Subject: Palletizing robot for our hire fleet

Hello,

We hire out packing equipment to mills, breweries and cement plants. We need a floor-mounted robot arm for palletizing that can be moved from site to site and handled roughly. Across our group we would take 300 a year.

It has to carry 120 kg, gripper included, with the centre of that load up to 250 mm beyond the tool face. The reach is 2400 mm from the axis it turns on. Pallets stand all the way round it. Most work is done with the tool face down, but about a third of the jobs need it level or tilted to any side. No axis should be slower than 100°/s, and it should return to a place within ±0.5 mm.

Our sites have four bonded M20 studs on a 600 mm square. The base, with its sockets, must stay inside an 850 mm square, and the arm may weigh 1300 kg at most. Our grippers fit a 125 mm face with a 63 mm H7 pilot, six M10 on a 100 mm circle and a 10 mm pin. They need air from an 8 mm hose, and signals, within reach on the arm. The separate control cabinet runs on three-phase 380 V and draws 8 kW.

Dust and splashed floors are normal, so please work to IP54. Hirers drive the front end into things. Our fitter must be able to change a damaged wrist on site in half a shift, without dismantling the rest.

We are aiming at 30,000 euros for the arm without the cabinet. It will be built by a general machine works with a jobbing foundry next door. They can't grind gear teeth, and two fitters with one crane do the assembly.

Regards,
Fleet engineering

**Design reasoning**

**What the shoulder has to hold**

A tool face that must tilt to any side rules out the usual four-axis palletizer, whose links keep the tool level. I take six axes in series: J1 vertical, J2 at the shoulder, J3 at the elbow, and three in the wrist.

The links are 320 mm from J1 to J2, 995 mm to J3, then 1065 mm along the forearm, which lies 230 mm above J3. The tool face is 206 mm beyond the wrist centre, so the load's centre is 456 mm beyond it.

Stretched out, the payload alone asks 120 × 9.81 × 2.52 = 2970 N m of J2. With the arm's own weight I estimate 6800 N m. No drive I want to pay for holds that all day, so the shoulder needs balancing. A counterweight 0.8 m behind J2 would need about 600 kg to give 4700 N m, which breaks the 1300 kg limit. A gas strut is lighter but needs recharging, which a hire fleet will forget. I choose coil springs.

Two nested springs of about 50 N/mm together pull on a lug 218 mm from J2. They give 12 kN at the dead point. With J2 at 85° they have been squeezed 189 mm further, so the pull is 21.4 kN, and 21.4 × 0.218 = 4.7 kN m. The worst remainder comes at middle angles, and I estimate it at 3730 N m at most.

The speed target now brackets the gearing. A 3000 rpm motor at 100°/s allows 180:1 at most. Holding 3730 N m with 35 N m rated and 80% efficiency needs at least 134:1. I take 159:1, which gives 113°/s and 4452 N m. The size 320 reducer that suits J3 is rated at 3136 N m, too little here, so J2 gets a compact size 500 of 4900 N m on the same 284 mm pilot.

Its joints hold by friction. An M12 of class 12.9 clamps with 55.1 kN and holds 8.27 kN at a friction of 0.15. The 28 case screws hold 28 × 8.27 × 0.1525 = 35 kN m, and the 33 carrier screws 27 kN m. The drive's peak is 11.1 kN m.

Each reducer's own main bearings carry the next link. The lower arm can therefore be one-sided, with no second bearing and no fork to line-bore. It is a hollow casting with 10 mm walls that steps outward to pass the elbow housing, and the cable conduit runs inside it.

**Keeping weight out of the wrist**

At J3 the payload asks 120 × 9.81 × 1.521 = 1790 N m, and I estimate 2790 N m with the forearm's own weight. The reducer bears 3136. Three wrist motors of 10.5 kg at the wrist centre would add 31.5 × 9.81 × 1.065 = 329 N m and leave almost nothing. So they stand at the elbow, where their 200 mm length straddles J3's axis.

The price is three concentric shafts through the forearm, driven by spur pairs. J4's shaft turns a hollow reducer at the forearm's end. The other two go on through mitre gears to J5 and J6. Turning J4 also turns the gears behind it, and the controller has to add the compensating motor turns.

With the load held sideways, J4 and J5 each see 120 × 9.81 × 0.456 = 537 N m, or about 550 with the hand. They are rated at 712 and 784. J6 is rated at 245 N m, so with its axis level it holds the full load up to about 200 mm off that axis.

The forearm tube is 122 mm outside with a 9 mm wall. Near its root the load and wrist give about 1.7 kN m, which on 84 cm³ is 20 MPa, so strength doesn't set its size.

The hire firm's crashes decide how the wrist comes off. Its mitre shafts run in their own bearings in the wrist and meet the long shafts on splines; J4's shaft slides into its reducer on a key. Take out sixteen M8 screws behind the forearm's bell and the wrist slides off whole, about 60 kg. The mitre settings stay as they were.

**A full turn with cables through the middle**

Pallets all round mean ±180°, so J1's centre belongs to the cables. The motor stands 160 mm aside, and 26 teeth drive 102 on a hollow reducer, 140:1 in all. Each tooth is 0.1 mm thin, because the flanks can't be ground after hardening. The play is then 0.2 / 127.5 / 35.6 × 2400 = 0.11 mm at full reach, which I can accept. Stretched and loaded, I estimate 1940 kg m² about J1. The 7840 N m peak brings that to 114°/s in half a second.

A fixed stop would cost the width of dog and block. Instead a loose steel block trails 11° either way in a slot in the base's rim, and the turret stops at ±182°.

Six cables and the air hose are clamped in the base, hang in a loop of a metre or more that takes the twist, and rise through a 100 mm bore. Two trunks and the hose continue in a 44 mm conduit to a box on the elbow, which has the gripper's air outlet and signal socket. I stop there: a hose along the forearm would be the first thing torn off.

**Iron, and what the works can cut**

At 300 a year and this price, sand castings in ductile iron suit the base, turret, arm, elbow, forearm, wrist and balancer housings. Welded boxes would need many fitted plates and hours of welding for the same curved, hollow shapes. Permanent moulds wouldn't pay back. In return the castings need cored openings, 3 mm of allowance and flats where drills start.

Gears are 16MnCr5, hobbed and case-hardened, with only their seats ground. Shafts are 42CrMo4, the hollow ones from drawn tube. Brackets and the connector plate are laser-cut. Reducers, motors, mitre gears, bearings, seals and the rod end are bought. There are only two motor sizes, three of each, so the hire depot stocks two spares.

The base's foot is 730 mm across. Its walls are scalloped round the studs so that the nuts stand inside the outline. Four M20 eyebolt threads in its top lift the folded robot.

**Putting it together**

The two fitters build groups on the bench. The turret with J1's reducer goes onto the base, and the cable tube follows. The lower arm comes with J2's reducer. The balancer is closed in a guarded press and pinned between the turret's cheeks. Two M12 screws in its end cap jack the rod out until the eye pin slides in, and unload it again for service. Elbow, forearm, wrist, their motors and the harness follow. Every grease chamber has an inlet and an outlet.

**Check**

- **Payload, 120 kg at 250 mm:** met by estimate for the torques; the tilting moments on the reducers' bearings are to be tested. J2 holds 84% of its rating at worst, J3 89%, J4 77%, J5 70%.
- **Reach, 2400 mm:** met. With the tool face down and J2 at its end of 85°, the wrist centre gets to 320 + 995 × sin 85° + √(1065² + 230²) = 2401 mm. A lower arm of 975 mm would miss by 19 mm. The 20 mm more put about 500 kg further out, load included, which adds 500 × 9.81 × 0.02 = 98 N m to J2's load and is counted above. With the hand pointing out, the tool face reaches 2607 mm.
- **Pallets all round, any tilt:** met, J1 ±180° and J5 ±125°.
- **Speed:** met; the slowest axis is J5 at 110°/s.
- **±0.5 mm:** to be tested.
- **Base:** met, 730 mm wide and about 755 mm deep with its sockets.
- **Mass:** as drawn, the specified 1170 kg keeps the 1300 kg limit. The cradle's thicker walls come on top and must fit in the 130 kg left. My tally of castings and drives is 1140 kg, and I allow 30 kg for grease and cables. The first one gets weighed.
- **Studs and tool face:** met in size, with four holes on a 600 mm square and a 125 mm face with six M10 on 100 mm and a 10 mm pin hole. The 63 mm pilot still needs its H7 on the drawing, and the studs' pull in an emergency stop a sum.
- **Moves between sites:** not shown; the eyebolts sit below the centre of mass, so the folded robot's balance in the slings has to be worked out.
- **380 V, 8 kW:** the voltage is met; the draw is to be tested on a real cycle, as the motors' ratings add up to more. J1's swing alone peaks at 7840 × 1.99 = 15.6 kW, so the controller must cap it, unless the buyer, still to be asked, means an average.
- **IP54:** to be tested. Joints have O-rings and lip seals.
- **Wrist change in half a shift:** to be tested.
- **Air and signals:** met at the elbow; the last metre of hose belongs to the gripper.
- **Price:** not costed; the 30,000 euros need quotes from foundry, works and suppliers. Sand castings, unground gears and two motor sizes serve it.

Some weak spots remain. The end stops hold the drives' peak torque, but after a full-speed run into one, buffer and reducer are renewed. Whether the stops halt the arm at that speed must be calculated from its energy before release. Leaning back, the forearm could meet the balancer, and only the controller prevents that. A cracked shell could throw out springs squeezed to 12 kN or more, so the cabinet gets a two-channel safety limit on J2 and J3 that cuts the drives first, at the cost of some range. It must leave J2 its full 85° in front: at 84° the reach is 2399 mm. How early it must cut is to be tested at full speed and load, well clear of the balancer, before any robot is hired out. The hand passes the wrist's neck with 2 to 3 mm to spare. Casting tolerances can use that up; the tilt housing must be trimmed by what they take. I estimate 240 MPa at the turret's cradle under J1's peak, against a yield of 320, to be tested. J1 repeats that peak at every fast swing, and such iron tires at about 220 MPa even when smooth. The cradle needs thicker walls, to be worked out against fatigue, and the turret gets heavier. The base may shrink in its foot and rim, which a first casting must show. J2's bolt circles must be held against the supplier's drawing before patterns are cut.

**A cradle still too thin**

The cradle misses the strength that J1's repeated peaks ask, and the model that follows doesn't have the thicker walls. Its release waits until they are worked out and drawn.

design.py (build123d, millimetres) builds the pieces and their assembly, and ends with product, the parts list, where each made piece names the folder of its shop programs. Part 1 of 5:

FILE: design.py
"""Six-axis industrial robot for palletizing: 120 kg at a reach of 2.4 m, floor-mounted, with a spring balancer at the shoulder.

J1 to J3 are servo motors on two-stage cycloidal reducers. The three wrist motors sit behind the elbow and reach
their reducers through spur pairs, three concentric shafts and mitre gears.
"""

import math
from functools import cache
from typing import NamedTuple

from build123d import *


# ---------------------------------------------------------------------------------------------- skeleton and pose
SHOULDER, J2_HEIGHT = 320, 575  # J2 ahead of J1, and above the floor
ARM = 995  # J2 to J3
OFFSET, FOREARM = 230, 1065  # J3 to the forearm's axis, and along that to the wrist centre
HAND = 206  # wrist centre to the tool face
SWING, LEAN, RAISE, ROLL = 4, 36.5, 9, 22  # base against turret; lower arm back from upright; forearm above level; J4
J1_RANGE, J2_RANGE, J3_RANGE = (-180, 180), (-55, 85), (-195, 80)  # from the upright, level zero pose; + is forward and down
J4_RANGE, J5_RANGE, J6_RANGE = (-360, 360), (-125, 125), (-360, 360)
PAYLOAD = 120  # with its centre up to 250 beyond the tool face

BED = 3  # the floor that it is bolted to; the bonded anchors go 170 deep, and are drawn only so far
BASE = Pos(0, 0, BED) * Rot(0, 0, 90)  # in every link's own frame, x points to the rear and y to the far side
TURRET = BASE * Rot(0, 0, -SWING)
LOWER = TURRET * Pos(-SHOULDER, 0, J2_HEIGHT) * Rot(0, LEAN, 0)  # on J2; z along the lower arm, x to the rear
ELBOW = LOWER * Pos(0, 0, ARM) * Rot(0, RAISE - LEAN, 0)  # on J3; the forearm points to -x
FORE = ELBOW * Pos(-FOREARM, 0, OFFSET)  # on the wrist centre; x toward the elbow
WRIST = FORE * Rot(-ROLL, 0, 0)  # the same, turned by J4; y is J5

STOCK = 3  # machining allowance of the castings
LEAD = 0.5  # lead-in chamfer of turned pieces and seats
BREAK = 0.3  # the open rims of machined faces and of the connector plate are broken by so much, and are drawn square
RAMPS = {2: 1.7, 3: 2.6}  # length of the 30 degree lead-in where an O-ring enters, by its cord
PLAY = 0.04  # off the diameter of a shaft or spigot that slips in
EASE = 0.16  # the same for a wide spigot
GRIP, SNUG = 0.02, 0.01  # on the diameter of a shaft that is pressed in, and of one in a small bearing
BUSH_GRIP = 0.09  # on a sintered bush in a turned bore
PUSH = 0.04  # on the H7 seat of an outer ring that is pushed in by hand, in retaining compound
DOWEL_FLOAT = 0.3  # a carrier's dowel may lie so far off its radius in the slot that takes it
CUP_GRIP = 0.02  # off the seat of a drawn needle cup, which is N6
PITCH = {4: 0.7, 5: 0.8, 6: 1, 8: 1.25, 10: 1.5, 12: 1.75, 16: 2, 20: 2.5, 36: 3}
TAP_DRILL = {4: 3.3, 5: 4.2, 6: 5, 8: 6.8, 10: 8.5, 12: 10.2, 16: 14, 20: 17.5}
CLEAR = {4: 4.5, 5: 5.5, 6: 6.6, 8: 9, 10: 11, 12: 13.5, 16: 17.5, 20: 22}
CAP_HEAD = {4: (7, 3), 5: (8.5, 4), 6: (10, 5), 8: (13, 6), 10: (16, 8), 12: (18, 10), 16: (24, 14), 20: (30, 17)}  # ISO 4762: head, key
KEY = (5, 5, 3)  # DIN 6885: width, height, depth in the shaft; the tube shafts take it too, for the sake of their walls
MOTOR_KEYS = {22: (6, 6, 3.5), 35: (10, 8, 5)}  # DIN 6885 by shaft
LOW_KEY = (10, 6, 3.7)  # DIN 6885-3, for the 35 mm bore of the large mitre gears
PLUG = (10, 1, 8)  # DIN 906 taper plug: thread, pitch, length
CLIPS = {15: (14.3, 1, 3.6), 17: (16.2, 1, 3.8), 35: (33, 1.5, 5.6), 55: (52, 2, 7.2)}  # DIN 471 by shaft: groove, thickness, height of the lugs
BORE_CLIPS = {35: (37, 1.5, 5.4)}  # DIN 472 by bore
SLIM_CLIPS = {17: (16.2, 1, 1.7), 26: (27.2, 1.2, 2.2), 55: (58, 2, 3.8), 62: (65, 2, 4.5), 80: (83.5, 2.5, 4.8)}  # circlips of constant section, without lugs, for DIN grooves: groove, thickness, wall
NOTCH = 8  # width of the zero notches


# ---------------------------------------------------------------------------------------------- features
def on_x(x, y=0, z=0, way=1):
    return Plane((x, y, z), x_dir=(0, 1, 0), z_dir=(way, 0, 0))


def on_y(y, x=0, z=0, way=1):
    return Plane((x, y, z), x_dir=(1, 0, 0), z_dir=(0, way, 0))


def on_z(z, x=0, y=0, way=1):
    return Plane((x, y, z), x_dir=(1, 0, 0), z_dir=(0, 0, way))


def polar(r, angle):
    return r * math.cos(math.radians(angle)), r * math.sin(math.radians(angle))


def ring(circle, count, start=None):
    """A bolt circle, straddling the axes unless a start is given."""
    return [polar(circle / 2, (180 / count if start is None else start) + 360 * k / count) for k in range(count)]


def tangents(circles):
    """The straight runs of a belt laid anticlockwise round circles (u, v, r); a negative radius is a hollow."""
    runs = []
    for (u0, v0, r0), (u1, v1, r1) in zip(circles, [*circles[1:], circles[0]]):
        way = math.atan2(v1 - v0, u1 - u0) + math.asin((r0 - r1) / math.hypot(u1 - u0, v1 - v0))
        s, c = math.sin(way), math.cos(way)
        runs.append(((u0 + r0 * s, v0 - r0 * c), (u1 + r1 * s, v1 - r1 * c), (c, s)))
    return runs


def belt(plane, circles):
    runs = tangents(circles)
    with BuildSketch(plane) as sketch:
        with BuildLine():
            for (start, end, way), (after, _, _) in zip(runs, [*runs[1:], runs[0]]):
                Line(start, end)
                if math.dist(end, after) > 1e-6:
                    TangentArc(end, after, tangent=way)
        make_face()
    return sketch.sketch


def oblong(u0, u1, v0, v1, r):
    return [(u0 + r, v0 + r, r), (u1 - r, v0 + r, r), (u1 - r, v1 - r, r), (u0 + r, v1 - r, r)]


def square(side, r):
    return oblong(-side / 2, side / 2, -side / 2, side / 2, r)


def corners(*points):
    return [(u, v, 0) for u, v in points]


def grown(circles, by):
    return [(u, v, r + by) for u, v, r in circles]


def slab(plane, circles, height, edge=0, mode=Mode.ADD):
    """A belt outline extruded along the plane's normal, its two rims rounded by edge."""
    with BuildPart() as part:
        extrude(belt(plane, circles), height, dir=plane.z_dir)
        if edge:
            fillet([e for e in part.edges() if abs((e @ 1 - e @ 0).dot(plane.z_dir)) < 1e-3], edge)
    add(part.part, mode=mode)


def spin(plane, profile, mode=Mode.ADD):
    """A profile of (radius, height) revolved about the plane's normal."""
    profile = [p for p, before in zip(profile, [profile[-1], *profile]) if math.dist(p, before) > 1e-6]
    with BuildSketch(Plane(plane.origin, x_dir=plane.x_dir, z_dir=-plane.y_dir)) as section:
        Polygon(*profile, align=None)
    revolve(section.sketch, Axis(plane.origin, plane.z_dir), mode=mode)


def rod(plane, d, z0, z1, bore=0, mode=Mode.ADD):
    spin(plane, [(bore / 2, z0), (d / 2, z0), (d / 2, z1), (bore / 2, z1)], mode)


def steps(start, *runs, inside=False, lead=LEAD):
    """(radius, height) along a row of diameters, each (d, where it ends), with a lead-in on every outer corner."""
    way, points = -1 if inside else 1, []
    for k, (d, end) in enumerate(runs):
        free = [not 0 <= j < len(runs) or way * (d - runs[j][0]) > 2 * lead for j in (k - 1, k + 1)]
        points += [(d / 2 - way * lead, start), (d / 2, start + lead)] if free[0] else [(d / 2, start)]
        points += [(d / 2, end - lead), (d / 2 - way * lead, end)] if free[1] else [(d / 2, end)]
        start = end
    return points


def bores(start, *runs, lead=LEAD):
    return steps(start, *runs, inside=True, lead=lead)


def coned(profile, rise, length):
    """The same row of diameters with a long lead-in at its start, over which a lip seal slides."""
    r, z = profile[1][0], profile[0][1]
    return [(r - rise, z), (r, z + length), *profile[2:]]


class Turned(NamedTuple):
    """A piece of revolution about z. Grooves are (floor diameter, seat diameter, from, to)."""
    outside: list
    inside: list = []
    grooves: list = []

    def add(self, plane=Plane.XY):
        spin(plane, self.outside + (self.inside[::-1] or [(0, self.outside[-1][1]), (0, self.outside[0][1])]))
        for floor, seat, z0, z1 in self.grooves:
            mouth = seat + math.copysign(1, seat - floor)
            rod(plane, max(floor, mouth), z0, z1, min(floor, mouth), Mode.SUBTRACT)


class Holes(NamedTuple):
    """Drilled holes. The plane is their mouth, with its normal out of the metal."""
    plane: Plane
    points: list
    d: float
    depth: float
    thread: float = 0  # length of the thread, of which d is the size
    ream: bool = False
    sink: float = 0  # diameter of a 90 degree countersink
    over: float = 1  # how far the metal may stand above the mouth
    fine: float = 0  # the pitch, where it is not the coarse one

    @property
    def pitch(self):
        return self.fine or PITCH[self.d]

    @property
    def core(self):
        return self.d - self.fine if self.fine else TAP_DRILL[self.d]

    def cut(self):
        r, core = self.d / 2, (self.core if 0 < self.thread < self.depth else self.d) / 2
        mouth = [(self.sink / 2, self.over), (self.sink / 2, 0), (r, r - self.sink / 2)] if self.sink else [(r, self.over)]
        step = [(r, -self.thread), (core, -self.thread)] if core < r else []
        with BuildPart() as hole:
            spin(Plane.XY, [(0, self.over), *mouth, *step, (core, -self.depth), (0, -self.depth)])
        with Locations(*self.places()):
            add(hole.part, mode=Mode.SUBTRACT)

    def chamfered(self):
        return self._replace(sink=self.d + 2 * LEAD)

    def places(self, lift=0):
        return [self.plane.location * Pos(u, v, lift) for u, v in self.points]

    def threads(self):
        return [{"male": False, "d": self.d, "pitch": self.pitch, "from": list(a.position), "to": list(b.position)}
                for a, b in zip(self.places(), self.places(-self.thread))]


def tapped(plane, points, size, length, over=1):
    return Holes(plane, points, size, length + 3 * PITCH[size], length, over=over)


def tapped_through(plane, points, size, length, over=1):
    return Holes(plane, points, size, length, length, over=over)


def grease_ports(plane, points, wall, over=1):
    return Holes(plane, points, PLUG[0], wall, wall, over=over, fine=PLUG[1])


def clear(plane, points, size, depth, over=1):
    return Holes(plane, points, CLEAR[size], depth, over=over)


def sunk(plane, points, size, depth):
    return Holes(plane, points, CLEAR[size], depth, sink=2.24 * size)  # ISO 10642


class Seat(NamedTuple):
    """Milled round seats, or with no depth a round face. The plane is the mouth, with its normal out of the metal."""
    plane: Plane
    d: float
    depth: float = 0
    fit: bool = False  # H7, with a lead-in
    island: float = 0
    points: list = [(0, 0)]
    over: float = STOCK + 1
    ramp: float = 0  # a longer lead-in, for an O-ring

    @property
    def mouth(self):
        return self.d / 2 + (self.ramp * math.tan(math.radians(30)) or LEAD)

    def tool(self):
        r, inner = self.d / 2, self.island / 2
        mouth = [(r, -(self.ramp or LEAD)), (self.mouth, 0), (self.mouth, self.over)] if self.fit else [(r, self.over)]
        with BuildPart() as seat:
            spin(Plane.XY, [(inner, -self.depth), (r, -self.depth), *mouth, (inner, self.over)])
        return seat.part

    def cut(self):
        tool = self.tool()
        with Locations(*[self.plane.location * Pos(u, v) for u, v in self.points]):
            add(tool, mode=Mode.SUBTRACT)


class Flat(NamedTuple):
    """A milled face within a belt outline."""
    plane: Plane
    outline: list
    over: float = STOCK + 1

    def cut(self):
        slab(self.plane, self.outline, self.over, mode=Mode.SUBTRACT)


class Slot(NamedTuple):
    """A narrow milled pocket within a belt outline. The plane is its mouth, with its normal out of the metal."""
    plane: Plane
    outline: list
    depth: float
    over: float = 1

    def cut(self):
        slab(self.plane.offset(-self.depth), self.outline, self.depth + self.over, mode=Mode.SUBTRACT)


def notch(plane, angle, r0, r1, depth=6, over=1):
    """A zero notch along a radius. With the axis at zero, a gauge plate goes into the notches of both links."""
    return Slot(plane, [(*polar(r, angle), NOTCH / 2) for r in (r0 + NOTCH / 2, r1)], depth, over)


def sector(r0, r1, middle, half, corner):
    """A piece of a ring as a belt outline, so many degrees to each side of its middle."""
    ends = [(*polar(r, middle + side * (half - math.degrees(math.asin(corner / r)))), corner) for r, side in ((r1 - corner + 0.02, -1), (r1 - corner + 0.02, 1), (r0 + corner + 0.02, 1), (r0 + corner + 0.02, -1))]
    return [ends[0], (0, 0, r1), *ends[1:3], (0, 0, -r0), ends[3]]


class Keyway(NamedTuple):
    """A round-ended key seat on the +x side of a shaft along z."""
    shaft: float
    z0: float
    z1: float
    size: tuple = KEY

    @property
    def place(self):
        return Pos(self.floor, 0, self.z0)

    @property
    def floor(self):
        return self.shaft / 2 - self.size[2]

    @property
    def roof(self):
        return self.floor + self.size[1] + 0.3

    @property
    def outline(self):
        return [(0, self.z0 + self.size[0] / 2, self.size[0] / 2), (0, self.z1 - self.size[0] / 2, self.size[0] / 2)]

    def cut(self):
        slab(on_x(self.floor), self.outline, self.size[1], mode=Mode.SUBTRACT)

    def add(self):
        slab(on_x(self.floor), grown(self.outline, -0.01), self.size[1])

    def broach(self):
        """The same keyway, through a hub from z0 to z1."""
        slab(on_z(self.z0), corners((0, -self.size[0] / 2), (self.roof, -self.size[0] / 2), (self.roof, self.size[0] / 2), (0, self.size[0] / 2)), self.z1 - self.z0, mode=Mode.SUBTRACT)


class ORing(NamedTuple):
    """Its groove is three quarters of the cord deep (2.5 for a 3 mm cord on a pilot) and 1.4 cords wide."""
    bore: float
    cord: float
    stretch: float = 0  # by which it is smaller as bought

    @property
    def name(self):
        return f"O-ring {math.floor(self.bore * (1 - self.stretch))} x {self.cord:g}"

    @property
    def in_face(self):
        return Pos(0, 0, -0.375 * self.cord)

    def groove(self, pilot, z):
        return self.bore, pilot, z - 0.7 * self.cord, z + 0.7 * self.cord

    def cut(self):
        """Its groove in a face at z = 0."""
        rod(Plane.XY, self.bore + 2.8 * self.cord, -0.75 * self.cord, 0, self.bore, Mode.SUBTRACT)


def on_pilot(d):
    return ORing(d - 5, 3, 0.012) if d > 165 else ORing(d - 3, 2, 0.012)


def ring_seat(plane, d, depth, **more):
    """The seat of a pilot that carries an O-ring."""
    return Seat(plane, d, depth, True, ramp=RAMPS[on_pilot(d).cord], **more)


def ring_mouth(d, z):
    """(radius, height) of the same lead-in at the low end of a turned bore, where it is of 20 degrees."""
    rise = on_pilot(d).cord
    return [(d / 2 + rise * math.tan(math.radians(20)), z), (d / 2, z + rise)]


def machine(*features):
    for feature in features:
        feature.cut()


def machined(casting, *features):
    with BuildPart() as part:
        add(casting)
        machine(*features)
    return part.part


def turned(shape, *features):
    with BuildPart() as part:
        shape.add()
        machine(*features)
    return part.part


# ---------------------------------------------------------------------------------------------- bought drives
class Reducer(NamedTuple):
    """A two-stage cycloidal reducer with its main bearings. The output face is z = 0, and the body lies below it."""
    kind: str
    flange: float
    pilot: float
    hub: float
    length: float
    nose: float  # from the output face to the case, to the flange's front and to its back
    front: float
    back: float
    case: tuple  # bolt circle, count, screw
    out: tuple
    ratio: float
    torque: float  # rated; it bears STARTING times that
    kg: float
    face_ring: ORing  # in the output face
    bore: float = 0
    sleeve: float = 0  # diameter of the input gear
    tapped: bool = False  # the case has threads, and is bolted from the rear
    well: float = 0  # the carrier is bolted through from the rear, in counterbores this deep
    groups: tuple = ()  # the output screws stand in groups: how many, the pitch within each, and where the first lies
    ways: float = 0  # circle of three grease ways through the carrier
    inner: tuple = ()  # a second circle of output screws, and their count

    @property
    def name(self):
        return f"{self.kind}, {self.ratio:g}:1, {self.torque} N m"

    @property
    def case_points(self):
        return ring(*self.case[:2])

    @property
    def out_points(self):
        if not self.groups:
            return ring(*self.out[:2]) + (ring(*self.inner) if self.inner else [])
        count, pitch, first = self.groups
        size = self.out[1] // count
        return [at for k in range(size) for at in ring(self.out[0], count, first + pitch * (k - (size - 1) / 2))]

    @property
    def dowel(self):
        """Between two of the output screws, or inside their circle where these stand close."""
        return [polar(self.out[0] / 2 - (30 if self.hub > 200 else 0), self.groups[2] + 180 / self.groups[0] if self.groups else 0)]

    @property
    def dowel_seat(self):
        """The same place, on the face that the carrier is bolted to."""
        return [(u, -v) for u, v in self.dowel]

    @property
    def dowel_d(self):
        return 12 if self.hub > 200 else 6

    def dowel_slot(self, face, at):
        """In the link: it runs along the radius, so that the pilot alone centres the carrier and the dowel only sets its angle."""
        (u, v), = at
        ends = [polar(math.hypot(u, v) + way * DOWEL_FLOAT, math.degrees(math.atan2(v, u))) for way in (-1, 1)]
        return Slot(face, [(*end, (self.dowel_d + PLAY) / 2) for end in ends], 16 if self.dowel_d > 6 else 11)


J1_GEAR = Reducer("hollow cycloidal reducer size 320C", 450, 385, 330, 101, 10, 66, 89, (420, 16, 12), (270, 12, 16), 35.6, 3136, 84, ORing(188, 3), 118, 150)
# J2 has the outline of the compact RV-500N, and J3 that of the older RV-320E: the same flange and pilot, but J2 is longer, with a wider hub and more screws
J2_GEAR = Reducer("compact through-bolt cycloidal reducer size 500N", 325, 284, 253, 137.5, 10, 43, 68, (305, 28, 12), (215, 24, 12), 159, 4900, 57.2, ORing(235, 3), 0, 54, tapped=True, well=45.5, inner=(150, 9))
J3_GEAR = Reducer("cycloidal reducer size 320", 325, 284, 245, 125, 10, 43, 68, (304, 16, 12), (205, 18, 12), 118.5, 3136, 44, ORing(30, 2), 0, 54)
J4_GEAR = Reducer("hollow cycloidal reducer size 200", 200, 166, 152, 80, 25, 27, 50, (184, 16, 8), (132, 12, 10), 49, 712, 12, ORing(102, 2), 52, 72, tapped=True, groups=(4, 16, 0))
J5_GEAR = Reducer("through-bolt cycloidal reducer size 80", 189, 152, 136, 74, 8, 30, 50, (175, 16, 8), (112, 12, 10), 80, 784, 9.3, ORing(126, 2), 50, 48, well=28, groups=(3, 19, 60), ways=76)
J6_GEAR = Reducer("cycloidal reducer size 25", 132, 112, 96, 62, 22, 28, 42, (122, 12, 5), (80, 6, 8), 81, 245, 3.8, ORing(60, 2), 0, 24, ways=48)
STARTING = 2.5


class Motor(NamedTuple):
    """An AC servo motor with brake and absolute encoder. The flange's face is z = 0, and the shaft points to +z."""
    name: str
    side: float
    circle: float
    screw: float
    pilot: float
    shaft: float
    reach: float
    flange: float  # from the flange's face to its back, and to the ends of stator, brake and encoder
    stator: float
    brake: float
    encoder: float
    torque: float
    peak: float
    rpm: float  # top speed
    kg: float
    face_ring: ORing

    @property
    def points(self):
        return ring(self.circle, 4)

    @property
    def key(self):
        return Keyway(self.shaft, 8, self.reach - 6, MOTOR_KEYS[self.shaft])

    @property
    def plugs(self):
        """Mouths of the power and the encoder plug, which face +y."""
        return (self.side / 2 + 16, 40, 30 - self.stator), (self.side * 0.28 + 14, 32, (-self.brake - self.encoder) / 2)


BIG = Motor("AC servo motor 180 frame, 400 V 5.5 kW, 24 V brake, absolute encoder", 180, 200, 12, 114.3, 35, 79, 18, 178, 223, 261, 35, 87.5, 3000, 30, ORing(124, 3))
SMALL = Motor("AC servo motor 130 frame, 400 V 2 kW, 24 V brake, absolute encoder", 130, 145, 8, 110, 22, 55, 12, 132, 170, 200, 9.55, 28.6, 3000, 10.5, ORing(114, 2))
EFFICIENCY = 0.8


class Gear(NamedTuple):
    """Spur teeth at 20 degrees between two heights, with a tooth on +x."""
    module: float
    teeth: int
    z0: float
    z1: float

    @property
    def tip(self):
        return self.module * (self.teeth + 2)


BACKLASH = 0.1  # off each tooth's thickness: room for the warp of the quench, as the flanks stay as hobbed


# ---------------------------------------------------------------------------------------------- base
FOOT, FOOT_HEIGHT, FOOT_CORNER = 730, 52, 75  # the corners are cut at 45 degrees
ANCHORS, SCALLOP_R = [(x, y) for x in (-300, 300) for y in (-300, 300)], 40
ANCHOR_STUD = 80  # the upper end of an M20 bonded anchor
BASE_TOP, RIM_TOP, RIM_R = 225, 243, 277
BASE_LOW = (-354, 356, 352, 574)  # front, rear, side and corner cut of the wall at the foot
BASE_HIGH = (-292, 346, 288, 520)  # and at the top
BASE_WALL = 14
J1_OUT = 139  # the J1 reducer stands on its carrier, on the floor of a well
WELL_R, WELL_FLOOR = 232, 25
TUBE_D, TUBE_TOP = 110, 311  # the cable tube through J1
WINDOW = (340, 116, 130)  # for the connector plate in the rear wall: width, height, middle
EYEBOLTS = ring(650, 4)  # four M20 eyebolts lift the robot, folded and with the turret turned clear of the slings
HARNESS_CLAMP, HARNESS_EARS, BASE_EARTH = (176, -85), [(0, -56), (0, 56)], (176, 8)  # on a bare pad under the well
J1_DRAIN = polar(86, 60)  # the grease outlet, in a sump under the carrier
# J1 turns a full circle, so its stop trails: a dog under the turret pushes a steel block to either end of a slot in the base's rim
TRAIL_R, TRAIL_BLOCK, TRAIL_DEPTH, TRAIL_PLAY = (243, 257), 35, 16, 0.5  # the block's radii and height; the slot's depth, and play each side
TRAIL_HALF, DOG_HALF, DOG_AT = 5, 4, 90  # in degrees
STOP_MARGIN = 2  # travel left beyond the ranges of J1 to J3
TRAIL_TRAVEL = J1_RANGE[1] - 180 + STOP_MARGIN + DOG_HALF + TRAIL_HALF
J1_ZERO = 45  # where its notches lie

WINDOW_OUTLINE = oblong(-WINDOW[0] / 2, WINDOW[0] / 2, -WINDOW[1] / 2, WINDOW[1] / 2, 20)
J1_AT = on_z(J1_OUT, way=-1)
WELL, DRAINS = on_z(J1_OUT), ring(410, 4)
UNDER_WELL = on_z(J1_OUT - WELL_FLOOR, way=-1)
REAR_SLOPE = math.atan2(BASE_LOW[1] - BASE_HIGH[1], BASE_TOP - FOOT_HEIGHT)
REAR_WALL = Plane((BASE_LOW[1] - (WINDOW[2] - FOOT_HEIGHT) * math.tan(REAR_SLOPE), 0, WINDOW[2]), x_dir=(0, 1, 0), z_dir=(math.cos(REAR_SLOPE), 0, math.sin(REAR_SLOPE)))
PLATE_SCREWS = [(u, v) for u in (-182, 182) for v in (-50, 50)] + [(u, v) for u in (-60, 60) for v in (-68, 68)]
HARNESS_AT = on_z(J1_OUT - WELL_FLOOR, *HARNESS_CLAMP, -1)
HARNESS_PAD = oblong(-16, 16, HARNESS_CLAMP[1] - BASE_EARTH[1] - 14, 66, 8)
TRAIL_OUTLINE = sector(*TRAIL_R, DOG_AT + 180, TRAIL_HALF, 3)

BASE_BELOW = {"foot": Flat(on_z(0, way=-1), square(FOOT + 30, 70)),
              "bolt face": Seat(UNDER_WELL, 308),
              "harness pad": Flat(HARNESS_AT, grown(HARNESS_PAD, 4)),
              "tube mouth": ring_seat(UNDER_WELL, TUBE_D, 4),
              "weep": Slot(on_z(0, way=-1), [(FOOT / 2 - 40, 0, 6), (FOOT / 2 + 2, 0, 6)], 4)}  # lets out what drains from the well
BASE_ABOVE = {"rim": Seat(on_z(RIM_TOP), 2 * RIM_R + 10),
              "pilot face": Seat(WELL.offset(6), J1_GEAR.hub + 36),
              "carrier seat": Seat(WELL.offset(6), J1_GEAR.hub, 6, True),
              "dowel slot": J1_GEAR.dowel_slot(WELL, J1_GEAR.dowel),
              "sump": Seat(WELL, J1_GEAR.face_ring.bore - 4, 3),
              "tube bore": Seat(WELL.offset(-3), TUBE_D, WELL_FLOOR + 1, True),
              "anchor faces": Seat(on_z(FOOT_HEIGHT - 2), 42, points=ANCHORS),
              "eyebolt faces": Seat(on_z(BASE_TOP - 2), 44, points=EYEBOLTS),
              "stop slot": Slot(on_z(RIM_TOP), sector(TRAIL_R[0] - TRAIL_PLAY, TRAIL_R[1] + TRAIL_PLAY, DOG_AT + 180, TRAIL_HALF + TRAIL_TRAVEL, 3.2), TRAIL_DEPTH),
              "zero": notch(on_z(RIM_TOP), J1_ZERO, RIM_R - 14, RIM_R + 4)}
BASE_HOLES = {"drains": Holes(on_z(J1_OUT + 3), DRAINS, 8, 32),
              "drain mouths": Holes(on_z(J1_OUT - WELL_FLOOR + 2, way=-1), DRAINS, 8, 2).chamfered(),
              "anchors": clear(on_z(FOOT_HEIGHT - 2), ANCHORS, 20, FOOT_HEIGHT),
              "locating pins": Holes(on_z(0, way=-1), [(-338, 240), (338, -240)], 16, 30, ream=True).chamfered(),
              "carrier": clear(WELL, J1_GEAR.out_points, 16, WELL_FLOOR + 1),
              "tube": tapped(UNDER_WELL, ring(134, 4), 6, 12),
              "eyebolts": tapped(on_z(BASE_TOP - 2), EYEBOLTS, 20, 32).chamfered(),
              "harness": tapped(HARNESS_AT, HARNESS_EARS, 6, 12),
              "earth": tapped(on_z(J1_OUT - WELL_FLOOR, *BASE_EARTH, -1), [(0, 0)], 6, 13),
              "grease outlet": grease_ports(on_z(J1_OUT - WELL_FLOOR, *J1_DRAIN, -1), [(0, 0)], WELL_FLOOR - 2),
              "plate": tapped_through(REAR_WALL, PLATE_SCREWS, 6, BASE_WALL + 1)}


def base_wall(z, inset=0):
    """The wall's outline at a height: a square with its corners cut for the anchors."""
    t = (z - FOOT_HEIGHT) / (BASE_TOP - FOOT_HEIGHT)
    front, rear, side, cut = (a + (b - a) * t for a, b in zip(BASE_LOW, BASE_HIGH))
    r, rear_cut = 40, BASE_LOW[3] - 10 * t
    front, rear, side, cut, rear_cut = front + r, rear - r, side - r, cut - r * 2 ** 0.5, rear_cut - r * 2 ** 0.5
    half = [(front, -cut - front), (side - cut, -side), (rear_cut - side, -side), (rear, rear - rear_cut)]
    return belt(on_z(z), [(x, y, r - inset) for x, y in half + [(x, -y) for x, y in half[::-1]]])


def foot_outline(inset=0):
    r = 12
    long, short = FOOT / 2 - r, FOOT / 2 - FOOT_CORNER - r * math.tan(math.radians(22.5))
    half = [(long, -short), (long, short), (short, long), (-short, long)]
    return [(way * x, way * y, r - inset) for way in (1, -1) for x, y in half]


@cache
def base_outside():
    with BuildPart() as part:
        loft([belt(on_z(-STOCK), foot_outline()), belt(on_z(FOOT_HEIGHT), foot_outline(2))])
        fillet(part.edges().group_by(Axis.Z)[-1], 5)
        loft([base_wall(FOOT_HEIGHT), base_wall(BASE_TOP)])
        fillet(part.edges().group_by(Axis.Z)[-1], 8)
        for at in ANCHORS:
            spin(on_z(FOOT_HEIGHT, *at), [(0, 0), (SCALLOP_R - 4, 0), (SCALLOP_R, 4), (SCALLOP_R + 5, BASE_TOP), (0, BASE_TOP)], Mode.SUBTRACT)
        spin(Plane.XY, [(0, BASE_TOP), (RIM_R + 2, BASE_TOP), (RIM_R, RIM_TOP + STOCK), (0, RIM_TOP + STOCK)])
        spin(Plane.XY, [(0, J1_OUT + STOCK), (158, J1_OUT + STOCK), (159, J1_OUT + 6 + STOCK), (176, J1_OUT + 6 + STOCK), (182, J1_OUT + STOCK),
                        (WELL_R - 8, J1_OUT + STOCK), (WELL_R, J1_OUT + 11), (WELL_R + 3, RIM_TOP + 9), (0, RIM_TOP + 9)], Mode.SUBTRACT)
    return part.part


@cache
def base_room():
    """The hollow under the well, with the window and the cored cable hole."""
    low = J1_OUT - WELL_FLOOR
    with BuildPart() as part:
        loft([base_wall(FOOT_HEIGHT, BASE_WALL), base_wall(BASE_TOP - BASE_WALL, BASE_WALL)])
        extrude(base_wall(FOOT_HEIGHT, BASE_WALL), FOOT_HEIGHT + STOCK, dir=(0, 0, -1))
        spin(Plane.XY, [(0, low - STOCK), (150, low - STOCK), (156, low + 2), (WELL_R, low + 2), (WELL_R + BASE_WALL, low + 20), (WELL_R + BASE_WALL + 2, BASE_TOP), (0, BASE_TOP)], Mode.SUBTRACT)
        slab(HARNESS_AT.offset(STOCK), HARNESS_PAD, -24, mode=Mode.SUBTRACT)
        for at in ANCHORS:
            rod(on_z(0, *at), 2 * (SCALLOP_R + BASE_WALL + 2), -STOCK, BASE_TOP, mode=Mode.SUBTRACT)
        for at in EYEBOLTS:
            spin(on_z(BASE_TOP, *at), [(0, 0), (32, 0), (26, -46), (20, -52), (0, -52)], Mode.SUBTRACT)
        rod(Plane.XY, TUBE_D - 2 * STOCK, low - 10, J1_OUT + STOCK)
        slab(REAR_WALL, WINDOW_OUTLINE, -BASE_WALL - 8)
    return part.part


@cache
def base_casting():
    with BuildPart() as part:
        add(base_outside())
        add(base_room(), mode=Mode.SUBTRACT)
    return part.part


def make_base():
    return machined(base_casting(), *BASE_BELOW.values(), *BASE_ABOVE.values(), *BASE_HOLES.values())


def make_trailing_stop():
    with BuildPart() as part:
        slab(Plane.XY, TRAIL_OUTLINE, TRAIL_BLOCK)
    return part.part


# ---------------------------------------------------------------------------------------------- turret
SKIRT_R, SKIRT_LOW, DECK, DECK_RIM, CHAMBER = 273, 248, 305, 318, 283
J1_SEAT = J1_OUT + J1_GEAR.back
J1_WHEEL, J1_PINION = Gear(2.5, 102, 252, 272), Gear(2.5, 26, 65, 90)
J1_CENTRES = J1_WHEEL.module * (J1_WHEEL.teeth + J1_PINION.teeth) / 2
J1_MOTOR = 340  # height of its flange
J1_BEARING, J1_SEAL = 276, 298  # where they start
SCUPPER = (55, 302, 10)  # drains the deck: where it lies, how high it comes out of the rim's upright face, and its fall in degrees
DRUM_R, DRUM_FRONT, DRUM_EDGE = 175, 110, 185  # the shoulder housing, and where the bevel of its back starts
DRUM_BORE, DRUM_WALL, DRUM_BEVEL = J2_GEAR.length - J2_GEAR.back + 3, 20, 11  # depth of the reducer's seat, the wall behind it, and the bevel's width
DRUM_BACK = DRUM_FRONT + DRUM_BORE + DRUM_WALL
J2_OUT = DRUM_FRONT - J2_GEAR.back
TRUNNION, BALANCER_Y = (540, 612), -55
CHEEK_IN, CHEEK_OUT, CHEEK_FACE = 162, 197, 200  # from the balancer's plane; the last is the trunnion's boss
NEAR_CHEEK = [(-132, 296, 10), (250, 298, 10), (458, 388, 30), (*TRUNNION, 80), (112, 385, 95), (-150, 445, -120)]
FAR_CHEEK = [(130, 298, 10), (250, 298, 10), (458, 388, 30), (*TRUNNION, 80), (230, 440, 70)]
TRAY = corners((160, 288), (252, 288), (464, 358), (452, 378), (250, 311), (160, 305))
CHEEK_POCKETS = {-1: [(70, 360, 18), (250, 362, 18), (428, 432, 18), (474, 528, 18), (428, 590, 18), (112, 402, 42)],  # in their inner faces
                 1: [(205, 362, 18), (250, 362, 18), (428, 432, 18), (474, 528, 18), (428, 590, 18), (232, 442, 40)]}
CHEEK_WEB = 16
# The neck under the shoulder housing, which cradles the lower arm's disc: its sections, each a height and its corners
NECK_NEAR, CRADLE_R = 66, DRUM_R + 8
TURRET_NECK = {290: [(-282, 14), (-116, NECK_NEAR), (-116, 252), (-214, 184)],
               345: [(-335, NECK_NEAR), (-118, NECK_NEAR), (-118, 228), (-280, 192)],
               405: [(-436, NECK_NEAR), (-123, NECK_NEAR), (-123, 216), (-362, 186)],
               450: [(-450, NECK_NEAR), (-127, NECK_NEAR), (-127, 206), (-420, 180)],
               570: [(-300, DRUM_FRONT), (-140, DRUM_FRONT), (-140, 186), (-300, 180)]}
NECK_WALL, NECK_HOLLOW, NECK_WINDOW = 22, 90, (-208, 342, 40)  # it is hollow, and its core comes out through the far wall
NECK_ROOM = [(-230, 332, 14), (-155, 332, 14), (-156, 418, 12), (-SHOULDER, J2_HEIGHT, -CRADLE_R - NECK_WALL), (-262, 361, 12)]
NECK_TIES, NECK_FAR = [(-164, 342), (-164, 394)], (220.5, 215)  # screw holes for machining, and where their countersinks start on the far wall
# The stops hold the drives' peak torque, and the speeds of teaching. After a run into one at working speed, buffer and reducer are renewed.
STOP_R, STOP_FRONT, BUFFER = 209, 63, (50, 22)  # the J2 buffers: their circle, where their blocks start, diameter and height
STOP_THICK, STOP_RIB = 40, ((2, -20, 52), (46, -14, 60), (104, 80, 96))  # sections of the rib behind each block: how far behind the face, and how far inward its crest and its foot lie
DOG_FRONT, DOG_REAR = 40, 18  # faces of the lower arm's dog, ahead of its axis
BRACKETS = [(124, 442), (398, 442)]  # of the conduit, on the near cheek
BRACKET_PITCH, BRACKET_REACH, BRACKET_THICK = 40, 97, 8

J1_MOTOR_AT, J1_MOTOR_PAD = on_z(J1_MOTOR, 0, J1_CENTRES, -1), square(BIG.side + 2, 21)
J2_FRONT, J2_BACK = on_y(DRUM_FRONT, -SHOULDER, J2_HEIGHT, -1), on_y(DRUM_BACK, -SHOULDER, J2_HEIGHT)
TRUNNION_FACES = [on_y(BALANCER_Y + way * CHEEK_FACE, *TRUNNION, way) for way in (-1, 1)]
ENTRY_AT, ENTRY_EARS = on_z(J1_SEAL + 12 + STOCK), [(-78, 0), (78, 0)]  # the cable entry plate over the tube
BOX_EARS = [(-86, 0), (86, 0)]  # of the two cable boxes
TRAY_RUN = Vector(TRAY[3][0] - TRAY[4][0], 0, TRAY[3][1] - TRAY[4][1])
TRAY_TOP = Plane(Vector(TRAY[4][0], 62, TRAY[4][1]) + TRAY_RUN * 0.56, x_dir=TRAY_RUN, z_dir=(-TRAY_RUN.Z, 0, TRAY_RUN.X))
CHEEK_SIDE = on_y(BALANCER_Y - CHEEK_OUT, way=-1)


def stop_face(angle, way):
    """The face of a J2 stop block whose buffer meets the dog so many degrees ahead of upright."""
    out, along = Vector(-math.sin(math.radians(angle)), 0, math.cos(math.radians(angle))), Vector(math.cos(math.radians(angle)), 0, math.sin(math.radians(angle))) * way
    return Plane(Vector(-SHOULDER, STOP_FRONT + BUFFER[0] / 2 - 1, J2_HEIGHT) + out * STOP_R - along * BUFFER[1], x_dir=(0, 1, 0), z_dir=along)


J2_STOPS = [stop_face(J2_RANGE[1] + STOP_MARGIN + DOG_FRONT, 1), stop_face(J2_RANGE[0] - STOP_MARGIN + DOG_REAR, -1)]
TURRET_BELOW = {"case face": Seat(on_z(J1_SEAT, way=-1), 2 * WELL_R),
                "case seat": ring_seat(on_z(J1_SEAT, way=-1), J1_GEAR.pilot, 16),
                "bearing face": Seat(on_z(J1_BEARING, way=-1), 200),
                "bearing seat": Seat(on_z(J1_BEARING, way=-1), 165 + PUSH, 18, True),
                "bearing relief": Seat(on_z(J1_BEARING + 18, way=-1), 150, 1),
                "tube bore": Seat(on_z(J1_BEARING + 18, way=-1), TUBE_D + 6, 5),
                "zero": notch(on_z(SKIRT_LOW, way=-1), -J1_ZERO, SKIRT_R - 16, SKIRT_R + 4)}
TURRET_ABOVE = {"seal face": Seat(on_z(J1_SEAL + 12), 136),
                "seal seat": Seat(on_z(J1_SEAL + 12), 130, 12, True),
                "motor face": Flat(on_z(J1_MOTOR, 0, J1_CENTRES), square(BIG.side + 4, 22)),
                "motor seat": Seat(on_z(J1_MOTOR, 0, J1_CENTRES), BIG.pilot, 5, True),
                "pinion bore": Seat(on_z(J1_MOTOR - 5, 0, J1_CENTRES), 80, J1_MOTOR - 5 - J1_SEAT - 16)}
TURRET_NEAR = {"case face": Seat(J2_FRONT, 2 * DRUM_R + 4),
               "case seat": ring_seat(J2_FRONT, J2_GEAR.pilot, DRUM_BORE),
               "zero": notch(J2_FRONT, 180, DRUM_R - 11, DRUM_R + 2)}
TURRET_FAR = {"motor face": Seat(J2_BACK, 2 * DRUM_R + 4),
              "motor seat": Seat(J2_BACK, BIG.pilot, DRUM_WALL + 1, True)}
LIFTING_PAD = on_z(J2_HEIGHT + DRUM_R + 2, -SHOULDER, DRUM_FRONT + 37)  # for an eyebolt that lifts the bare turret
CHEEK_SPOTS = Seat(on_z(TRUNNION[1] + NEAR_CHEEK[3][2] - 0.5), 24, points=[(TRUNNION[0], BALANCER_Y + way * (CHEEK_IN + CHEEK_OUT) / 2) for way in (-1, 1)])  # where tooling feet stood
TRUNNION_PIN = (56, 40, 96, 8)  # seat, journal, flange and its thickness
TRUNNION_SEATS = [{"pin face": Seat(face, TRUNNION_PIN[2] + 16), "pin seat": Seat(face, TRUNNION_PIN[0], CHEEK_FACE - CHEEK_IN + 1, True)} for face in TRUNNION_FACES]
TURRET_HOLES = {"deck ties": Holes(on_z(DECK), [polar(243, a) for a in (20, 190, 220, 340)], PLUG[0], 46, 12, over=10, fine=PLUG[1]),  # screw holes for machining, plugged afterwards
                "scupper": Holes(Plane((*polar(SKIRT_R + 15, SCUPPER[0]), SCUPPER[1]), z_dir=(*polar(1, SCUPPER[0]), -math.tan(math.radians(SCUPPER[2])))), [(0, 0)], 10, 52).chamfered(),
                **{f"neck tie {k}": Holes(on_y(y), [(x, -z)], 8.5, 48, sink=17) for k, ((x, z), y) in enumerate(zip(NECK_TIES, NECK_FAR), 1)},
                "near neck ties": Holes(on_y(NECK_NEAR - 2.5, way=-1), NECK_TIES, 8.5, NECK_WALL + 8, sink=14.5),
                "brackets": tapped_through(CHEEK_SIDE, [(x + s * BRACKET_PITCH / 2, z) for x, z in BRACKETS for s in (-1, 1)], 8, CHEEK_OUT - CHEEK_IN + 1),
                "far brackets": tapped_through(on_y(BALANCER_Y + CHEEK_OUT), [(BRACKETS[1][0] + s * BRACKET_PITCH / 2, -BRACKETS[1][1]) for s in (-1, 1)], 8, CHEEK_OUT - CHEEK_IN + 1).chamfered(),  # spare, for a gripper's hoses
                "J1 case": tapped(on_z(J1_SEAT, way=-1), J1_GEAR.case_points, 12, 26),
                "J1 motor": tapped(on_z(J1_MOTOR, 0, J1_CENTRES), BIG.points, 12, 21),
                "J2 case": clear(J2_BACK, J2_GEAR.case_points, 12, DRUM_BACK - DRUM_FRONT + 1),
                "J2 motor": tapped_through(J2_BACK, BIG.points, 12, DRUM_WALL + 1),
                "near pin": tapped(TRUNNION_FACES[0], ring(73, 4), 8, 16),
                "far pin": tapped(TRUNNION_FACES[1], ring(73, 4), 8, 16),
                "front stop": tapped(J2_STOPS[0], [(0, 0)], 10, 18),
                "rear stop": tapped(J2_STOPS[1], [(0, 0)], 10, 18),
                "eyebolt": tapped(LIFTING_PAD, [(0, 0)], 12, 20).chamfered(),
                "cable box": tapped_through(TRAY_TOP, BOX_EARS, 6, 23),
                "entry plate": tapped(ENTRY_AT, ENTRY_EARS, 5, 9),
                "J1 grease": grease_ports(on_z(DECK), [polar(160, a) for a in (170, 290)], DECK - CHAMBER + 1),
                "J2 grease": grease_ports(J2_BACK, ring(240, 2), DRUM_WALL + 1)}


@cache
def turret_neck():
    with BuildPart() as part:
        sections = []
        for z, points in TURRET_NECK.items():
            with BuildSketch(on_z(z)) as section:
                Polygon(*points, align=None)
                fillet(section.vertices(), 14)
            sections.append(section.sketch)
        loft(sections, ruled=True)
        spin(J2_FRONT, [(0, -2), (CRADLE_R - 5, -2), (CRADLE_R, 4), (CRADLE_R + 2, DRUM_FRONT), (0, DRUM_FRONT)], Mode.SUBTRACT)
        spin(J2_BACK, [(0, -3), (DRUM_R + 4, -3), (DRUM_R + 12, 60), (0, 60)], Mode.SUBTRACT)
        slab(on_y(NECK_NEAR + NECK_WALL + NECK_HOLLOW, way=-1), NECK_ROOM, NECK_HOLLOW, 8, Mode.SUBTRACT)
        rod(on_y(0, *NECK_WINDOW[:2]), NECK_WINDOW[2], 160, 260, mode=Mode.SUBTRACT)
    return part.part


@cache
def turret_casting():
    far, neck = BALANCER_Y + CHEEK_OUT, turret_neck()
    with BuildPart() as part:
        spin(Plane.XY, [(0, J1_SEAT - STOCK), (226, J1_SEAT - STOCK), (227, 266), (262, 266), (263, SKIRT_LOW), (SKIRT_R, SKIRT_LOW), (SKIRT_R + 1, 279), (286, 288),
                        (287, 308), (279, DECK_RIM), (264, DECK_RIM), (251, DECK), (96, DECK), (86, J1_SEAL + 12 + STOCK), (0, J1_SEAL + 12 + STOCK)])
        slab(on_z(SKIRT_LOW), corners(*[polar(r, DOG_AT + side * DOG_HALF) for r, side in ((222, -1), (268, -1), (268, 1), (222, 1))]), 22)
        slab(on_y(far - 6, way=-1), TRAY, 2 * CHEEK_OUT - 12)
        slab(on_y(BALANCER_Y - CHEEK_IN, way=-1), NEAR_CHEEK, CHEEK_OUT - CHEEK_IN, 8)
        slab(on_y(far, way=-1), FAR_CHEEK, CHEEK_OUT - CHEEK_IN, 8)
        for side, outline in CHEEK_POCKETS.items():
            slab(on_y(BALANCER_Y + side * (CHEEK_OUT - CHEEK_WEB)), [(x, -z, r) for x, z, r in outline[::-1]], -side * 30, 8, Mode.SUBTRACT)
        for face in TRUNNION_FACES:
            spin(face, [(0, -8), (58, -8), (51, STOCK), (0, STOCK)])
            rod(face, TRUNNION_PIN[0] - 2 * STOCK, -50, 10, mode=Mode.SUBTRACT)
        add(neck)
        spin(J2_FRONT, [(0, STOCK), (DRUM_R, STOCK), (DRUM_R, DRUM_FRONT - DRUM_EDGE), (DRUM_R - DRUM_BEVEL, DRUM_FRONT - DRUM_BACK - STOCK), (0, DRUM_FRONT - DRUM_BACK - STOCK)])
        slab(LIFTING_PAD, oblong(-50, 50, -36, 36, 12), -14)
        for face in J2_STOPS:
            inward = 1 if face.y_dir.dot(J2_FRONT.origin - face.origin) > 0 else -1
            slab(face, oblong(1 - BUFFER[0] / 2, 60, 1 - BUFFER[0] / 2, BUFFER[0] / 2 - 1, 10), -STOP_THICK)
            loft([belt(face.offset(-behind), [(u, v * inward, 6) for u, v in ((32, crest), (58, crest), (92, foot), (32, foot))[::inward]]) for behind, crest, foot in STOP_RIB], ruled=True)
        slab(on_z(DECK - 10, 0, J1_CENTRES), J1_MOTOR_PAD, J1_MOTOR + STOCK - DECK + 10)
        spin(Plane.XY, [(0, J1_SEAT - 10), (189.5, J1_SEAT - 10), (189.5, CHAMBER - 8), (182, CHAMBER), (104, CHAMBER), (96, J1_BEARING - STOCK), (79.5, J1_BEARING - STOCK),
                        (79.5, J1_BEARING + 15), (55, J1_BEARING + 15), (55, J1_SEAL + STOCK), (62, J1_SEAL + STOCK), (62, DECK + 20), (0, DECK + 20)], Mode.SUBTRACT)
        rod(on_z(0, 0, J1_CENTRES), 74, J1_SEAT + 20, J1_MOTOR + 10, mode=Mode.SUBTRACT)
        rod(J2_FRONT, J2_GEAR.pilot - 2 * STOCK, STOCK - DRUM_BORE, 10, mode=Mode.SUBTRACT)
        rod(J2_BACK, 108, -30, 10, mode=Mode.SUBTRACT)
    return part.part


def make_turret():
    seats = [s for group in (TURRET_BELOW, TURRET_ABOVE, TURRET_NEAR, TURRET_FAR, *TRUNNION_SEATS) for s in group.values()]
    return machined(turret_casting(), *seats, CHEEK_SPOTS, *TURRET_HOLES.values())


# ---------------------------------------------------------------------------------------------- lower arm
ARM_WALL, ARM_EDGE, HEAD_R = 10, 9, 157
DISC_FACE, DISC_BACK, SHROUD_R = 10, DRUM_FRONT - 6, 163
ROOT_FACE, HEAD_FACE, HEAD_BACK, LUG_BACK = -170, -285, -186, 58  # sides of the arm at its root and its head
EYE, EYE_R, EYE_GAP = (216, -28), 57, 20  # the balancer's pin, its lugs, and their distance from its plane
LUG_BEVEL = 20  # on the back of the inner lug, which comes down beside the turret's neck at the rear stop
J3_OUT, DISH = -213, (130, 40)  # the J3 reducer's output face; the dish over it: radius and depth
ARM_OUTLINE = [(-192, 42, 12), (-130, -400, -432), (*EYE, EYE_R), (1016, 505, -902), (0, ARM, HEAD_R), (-2626, 520, -2500), (-551, 290, -420)]
ARM_PAD = (50, 290)  # for accessories
PAD_HOLES, PAD_SPOTS = [(ARM_PAD[0] + side * 18, ARM_PAD[1]) for side in (-1, 1)], (-211, -22)  # they start on cast flats, sunk in the pad and raised on the inner wall
CLAMP_BOSS, CLAMP_PITCH, CLAMP_AXIS, CLAMP_FOOT = (-15, -32, -30), 52, 40, 6  # the conduit clamp on the disc; its screws, its height and its foot
CONDUIT = 44
J3_STOP = (212, 54, 20)  # the J3 buffer, a sleeve on the head of an M20 screw: its circle, diameter and height

EYE_PIN, EYE_PIN_LENGTH = (35, 72, 8), 144  # diameter, flange and its thickness
EYE_SHANK, EYE_BALL, EYE_SPACER, EYE_PLAY = 40, 25, 12, 0.2  # the pin's shoulder and a spacer hold the rod end's ball between them
ARM_FACET = [(-202, -160, 40), (-152, LUG_BACK, 160), (-156, LUG_BACK, 70)]  # the facet by which the arm's front runs into the disc
COVE = ((DISC_FACE, 7, -6, 172), (ROOT_FACE + 24, -7, -40, 199))  # at the disc and at the outer plate: side, centre and radius; it leaves a blunt lip behind the facet
COVE_FILLET, ROD_WAY_FILLET = 30, 20  # where the cove's wall, and the roof over the balancer's rod, meet the disc
COVE_LIP = [(DISC_FACE - COVE_FILLET, 34, COVE_FILLET), (-130, 16, 10), (DISC_FACE - COVE_FILLET, -20, COVE_FILLET)]  # the lip's edge, seen from the front, runs out on the disc with the same radius

J2_SEAT, J2_CORED, J2_LIP = on_y(J2_OUT), J2_GEAR.hub / 2 - 3.5, J2_GEAR.hub / 2 + 14.5  # the carrier's seat, its radius as cast, and that of the lip round it
J3_SEAT, J3_DISH = on_y(J3_OUT, 0, ARM), on_y(HEAD_FACE + DISH[1], 0, ARM, -1)
EYE_FACE = on_y(ROOT_FACE + 16, *EYE, -1)
EYE_SHOULDER = BALANCER_Y - EYE_BALL / 2 - EYE_FACE.origin.Y  # from the pin's flange
ARM_INNER = {"J2 pilot face": Seat(J2_SEAT.offset(6), 2 * J2_LIP + 8),
             "J2 carrier seat": Seat(J2_SEAT.offset(6), J2_GEAR.hub, 6, True),
             "J2 dowel slot": J2_GEAR.dowel_slot(J2_SEAT, J2_GEAR.dowel),
             "J3 dowel slot": J3_GEAR.dowel_slot(J3_SEAT, J3_GEAR.dowel),
             "shroud rim": Seat(on_y(DISC_BACK), 2 * DRUM_R + 2),
             "shroud bore": Seat(on_y(DISC_BACK), 2 * (SHROUD_R + STOCK), 26),
             "J2 zero": notch(on_y(DISC_BACK), 180, SHROUD_R - 4, DRUM_R + 2),
             "J3 zero": notch(on_y(HEAD_BACK, 0, ARM), 0, HEAD_R - 16, HEAD_R + 2, 14),
             "J3 pilot face": Seat(J3_SEAT.offset(6), 282),
             "J3 carrier seat": Seat(J3_SEAT.offset(6), J3_GEAR.hub, 6, True)}
ARM_OUTER = {"dish floor": Seat(J3_DISH, 234),
             "bolt wells": Seat(J3_DISH, 20, 12.5, points=J3_GEAR.out_points),
             "pin recess": Seat(EYE_FACE, EYE_PIN[1] + 6, over=18),
             "shank bore": Seat(EYE_FACE, EYE_SHANK, EYE_SHOULDER + EYE_BALL + EYE_SPACER + EYE_PLAY, True),
             "pin bore": Seat(EYE_FACE, EYE_PIN[0], EYE_PIN_LENGTH + 2)}
ARM_HOLES = {"pad": tapped_through(on_y(PAD_SPOTS[0], way=-1), PAD_HOLES, 8, 24).chamfered(),
             "inner pad": tapped_through(on_y(PAD_SPOTS[1]), [(x, -z) for x, z in PAD_HOLES], 8, 24).chamfered(),
             "ties": tapped_through(on_y(HEAD_FACE, way=-1), [(-70, 640), (70, 640)], 8, ARM_WALL + 1).chamfered(),  # to screw it down for machining
             "inner ties": tapped_through(on_y(-166), [(-70, -640), (70, -640)], 8, ARM_WALL + 4, over=3),
             "J2 carrier": tapped(J2_SEAT, J2_GEAR.out_points, 12, 21),
             "J3 carrier": clear(J3_SEAT, J3_GEAR.out_points, 12, 21),
             "pin way": Holes(EYE_FACE, [(0, 0)], EYE_PIN[0] - 0.5, LUG_BACK - ROOT_FACE - 14, over=17),
             "pin": tapped(EYE_FACE, ring(56, 4), 6, 14),
             "clamp": tapped(on_y(CLAMP_BOSS[2], *CLAMP_BOSS[:2], -1), [(0, s * CLAMP_PITCH / 2) for s in (-1, 1)], 6, 12)}


def arm_side(inset=0):
    """The arm seen from behind: it steps out from the shoulder to pass the elbow housing."""
    outer = [(HEAD_FACE + inset, ARM + 200, 0), (HEAD_FACE + 500, 570, 500 - inset), (ROOT_FACE - 450, 110, -450 - inset), (ROOT_FACE + inset, -120, 0)]
    inner = [(LUG_BACK - inset, -120, 0), (LUG_BACK - 60, 150, 60 - inset), (HEAD_BACK + 1000, 830, -1000 - inset), (HEAD_BACK - inset, ARM + 200, 0)]
    return outer + inner


def shoulder_pocket():
    """The cove between the disc and the outer plate, in which the conduit turns. Its wall runs into the disc on a fillet."""
    with BuildPart() as cove:
        loft([belt(on_y(y, way=-1), [(x - 1, z, r), (x + 1, z, r)]) for y, x, z, r in COVE])
        fillet(cove.edges().group_by(Axis.Y)[-1], COVE_FILLET)
    return cove.part


@cache
def arm_body():
    with BuildPart() as part:
        slab(on_y(100, way=-1), ARM_OUTLINE, 400)
        slab(on_x(-300), arm_side(), 600, mode=Mode.INTERSECT)
        fillet([e for e in part.edges() if abs((e % 0.5).Y) < 0.999 and abs((e % 0.5).X) < 0.999999], ARM_EDGE)
    return part.part


@cache
def arm_room():
    with BuildPart() as part:
        slab(on_y(100, way=-1), grown(ARM_OUTLINE[2:], -ARM_WALL) + [(-170, 70, 2)], 400)
        slab(on_x(-300), arm_side(ARM_WALL), 600, mode=Mode.INTERSECT)
        slab(on_z(150), square(600, 1), ARM - 150, mode=Mode.INTERSECT)
        rod(on_y(0), 2 * DRUM_R + 24, -200, 100, mode=Mode.SUBTRACT)
        rod(on_y(0, 0, ARM), 2 * HEAD_R - 6, -300, 0, mode=Mode.SUBTRACT)
    return part.part


@cache
def arm_casting():
    body, room, cove = arm_body(), arm_room(), shoulder_pocket()
    with BuildPart() as part:
        add(body)
        add(cove, mode=Mode.SUBTRACT)
        a, b, c = map(Vector, ARM_FACET)
        slab(Plane(a, x_dir=c - a, z_dir=(b - a).cross(c - a)), oblong(-30, 300, -150, 60, 5), 70, mode=Mode.SUBTRACT)
        slab(on_x(-220), COVE_LIP, 100, mode=Mode.SUBTRACT)
        slab(on_y(BALANCER_Y + EYE_GAP, way=-1), [(*EYE, 70), (330, 130, 10), (205, 105, 10)], 2 * EYE_GAP, mode=Mode.SUBTRACT)
        slab(on_y(DISC_FACE, way=-1), corners((100, -120), (320, -120), (320, 130), (196, 100), (100, 60)), DISC_FACE - ROOT_FACE - 36, ROD_WAY_FILLET, Mode.SUBTRACT)
        slab(on_y(LUG_BACK - 1, way=-1), [(60, -60, 85), (*EYE, EYE_R - 1), (120, 60, 50)], LUG_BACK - DISC_FACE - 3, 6)
        u, v = polar(1, STOP_MARGIN - J2_RANGE[0] - 90)  # the way down, at the rear stop
        bevel = corners((EYE_R - LUG_BEVEL - 1, 1), (EYE_R + 1, -LUG_BEVEL - 1), (EYE_R + 1, 1))
        slab(Plane((EYE[0], LUG_BACK, EYE[1]), x_dir=(u, 0, v), z_dir=(-v, 0, u)).offset(-EYE_R), bevel, 2 * EYE_R, mode=Mode.SUBTRACT)
        spin(on_y(0, *EYE), [(0, ROOT_FACE + 20), (54, ROOT_FACE + 20), (46, BALANCER_Y - EYE_GAP), (0, BALANCER_Y - EYE_GAP)])
        spin(on_y(0, *EYE), [(0, BALANCER_Y + EYE_GAP), (46, BALANCER_Y + EYE_GAP), (51, DISC_FACE + 12), (0, DISC_FACE + 12)])
        spin(on_y(0), [(0, DISC_FACE), (DRUM_R - 7, DISC_FACE), (DRUM_R - 2, DISC_FACE + 2), (DRUM_R, DISC_FACE + 7), (DRUM_R, DISC_BACK + STOCK), (0, DISC_BACK + STOCK)])
        slab(on_y(DISC_BACK - 1, way=-1), corners(polar(170, 90 + DOG_REAR), polar(250, 90 + DOG_REAR), polar(245, 90 + DOG_FRONT), polar(170, 90 + DOG_FRONT)), 76, 4)
        slab(on_y(DISC_FACE + 2, *CLAMP_BOSS[:2], -1), oblong(-20, 20, -38, 38, 10), DISC_FACE + 2 - CLAMP_BOSS[2])
        pad_slope = math.asin((ARM_PAD[1] - 110) / 450)
        slab(Plane((ARM_PAD[0], -203, ARM_PAD[1]), x_dir=(1, 0, 0), z_dir=(0, -math.cos(pad_slope), -math.sin(pad_slope))), oblong(-62, 62, -20, 20, 14), 10, 3)
        for at in PAD_HOLES:
            spin(on_y(PAD_SPOTS[0], *at, -1), [(0, 0), (6.5, 0), (8, 10), (0, 10)], Mode.SUBTRACT)
            spin(on_y(PAD_SPOTS[1], *at), [(0, -14), (10, -14), (8, 0), (0, 0)])
        lug = (360 - J3_RANGE[1] + J3_RANGE[0]) / 2 - STOP_MARGIN - math.degrees(math.asin(J3_STOP[1] / 2 / J3_STOP[0]))
        for side in (-1, 1):
            points = [polar(r, 270 + side * a) for r, a in ((188, lug), (232, lug), (232, lug - 10), (188, lug - 10))]
            slab(on_y(-150, 0, ARM, -1), corners(*points[::-side]), 46, 3)
        slab(on_y(-154, 0, ARM, -1), sector(200, 218, 270, lug - 4, 4), 40)  # the rib from lug to lug
        add(room, mode=Mode.SUBTRACT)
        rod(on_y(0, *EYE), EYE_PIN[0] - 2 * STOCK, ROOT_FACE - 10, LUG_BACK + 10, mode=Mode.SUBTRACT)
        spin(on_y(0), [(0, J2_OUT + STOCK), (J2_CORED, J2_OUT + STOCK), (J2_CORED, J2_OUT + 9), (J2_LIP, J2_OUT + 9), (J2_LIP + 6, J2_OUT + 5), (SHROUD_R - 6, J2_OUT + 5), (SHROUD_R, J2_OUT + 11), (SHROUD_R, 120), (0, 120)], Mode.SUBTRACT)
        spin(J3_SEAT, [(0, STOCK), (119, STOCK), (119, 9), (144, 9), (146, 40), (0, 40)], Mode.SUBTRACT)
        spin(J3_DISH, [(0, STOCK), (DISH[0] - 12, STOCK), (DISH[0] - 6, 9), (DISH[0], DISH[1] + 1), (0, DISH[1] + 1)], Mode.SUBTRACT)
        slab(on_z(90), oblong(-70, 50, -135, -15, 40), 130, mode=Mode.SUBTRACT)  # the conduit's way in
        way, half = CONDUIT / 2 + 7, ARM_WALL / 2
        rod(Plane((0, -255, ARM - 160), x_dir=(1, 0, 0), z_dir=(0, -0.3, 1)), 2 * way, -70, 90, mode=Mode.SUBTRACT)  # and out, over a rounded lip
        spin(on_y(HEAD_FACE + half, 0, ARM - 172), [(0, -half - 1), (way + 6, -half - 1), (way + 2, 1.5 - half), (way + 1, 0), (way + 2, half - 1.5), (way + 6, half + 1), (0, half + 1)], Mode.SUBTRACT)
    return part.part


def make_lower_arm():
    return machined(arm_casting(), *ARM_INNER.values(), *ARM_OUTER.values(), *ARM_HOLES.values())


# ---------------------------------------------------------------------------------------------- elbow housing
ROOT, MOTOR_FACE = 790, 965  # the forearm's root and the wrist motors' flanges, from the wrist centre
BOX_FRONT, BOX_REAR = ROOT - FOREARM, MOTOR_FACE - FOREARM
BOX_SECTIONS = ((-122, 116, 100, 362), (-129, 141, 98, 390))  # front and rear: y from, to, z from, to
BOX_CORNERS = (40, 22)
GEAR_ROOM = (BOX_FRONT + 32, BOX_REAR - 24, oblong(-110, 108, 128, 344, 45))
RING_R, RING_BACK = 175, -65
J3_CASE = J3_OUT + J3_GEAR.back
WRIST_CENTRES = 96
WRIST_MOTORS = {4: -41.5, 5: 46.5, 6: 133.5}  # where each stands round the forearm's axis, from the far side upward
SPIGOT, ROOT_SCREWS = 170, ring(204, 16)
JUNCTION = (-160, 222)  # the cable box on the far wall
ELBOW_TIES, TIE_SPOTS = [(-40, 82), (36, 82)], on_x(-221)  # to screw it down for machining, on flat bosses inside the gusset
J6_FLOAT = 1.5  # end play of the long J6 shaft
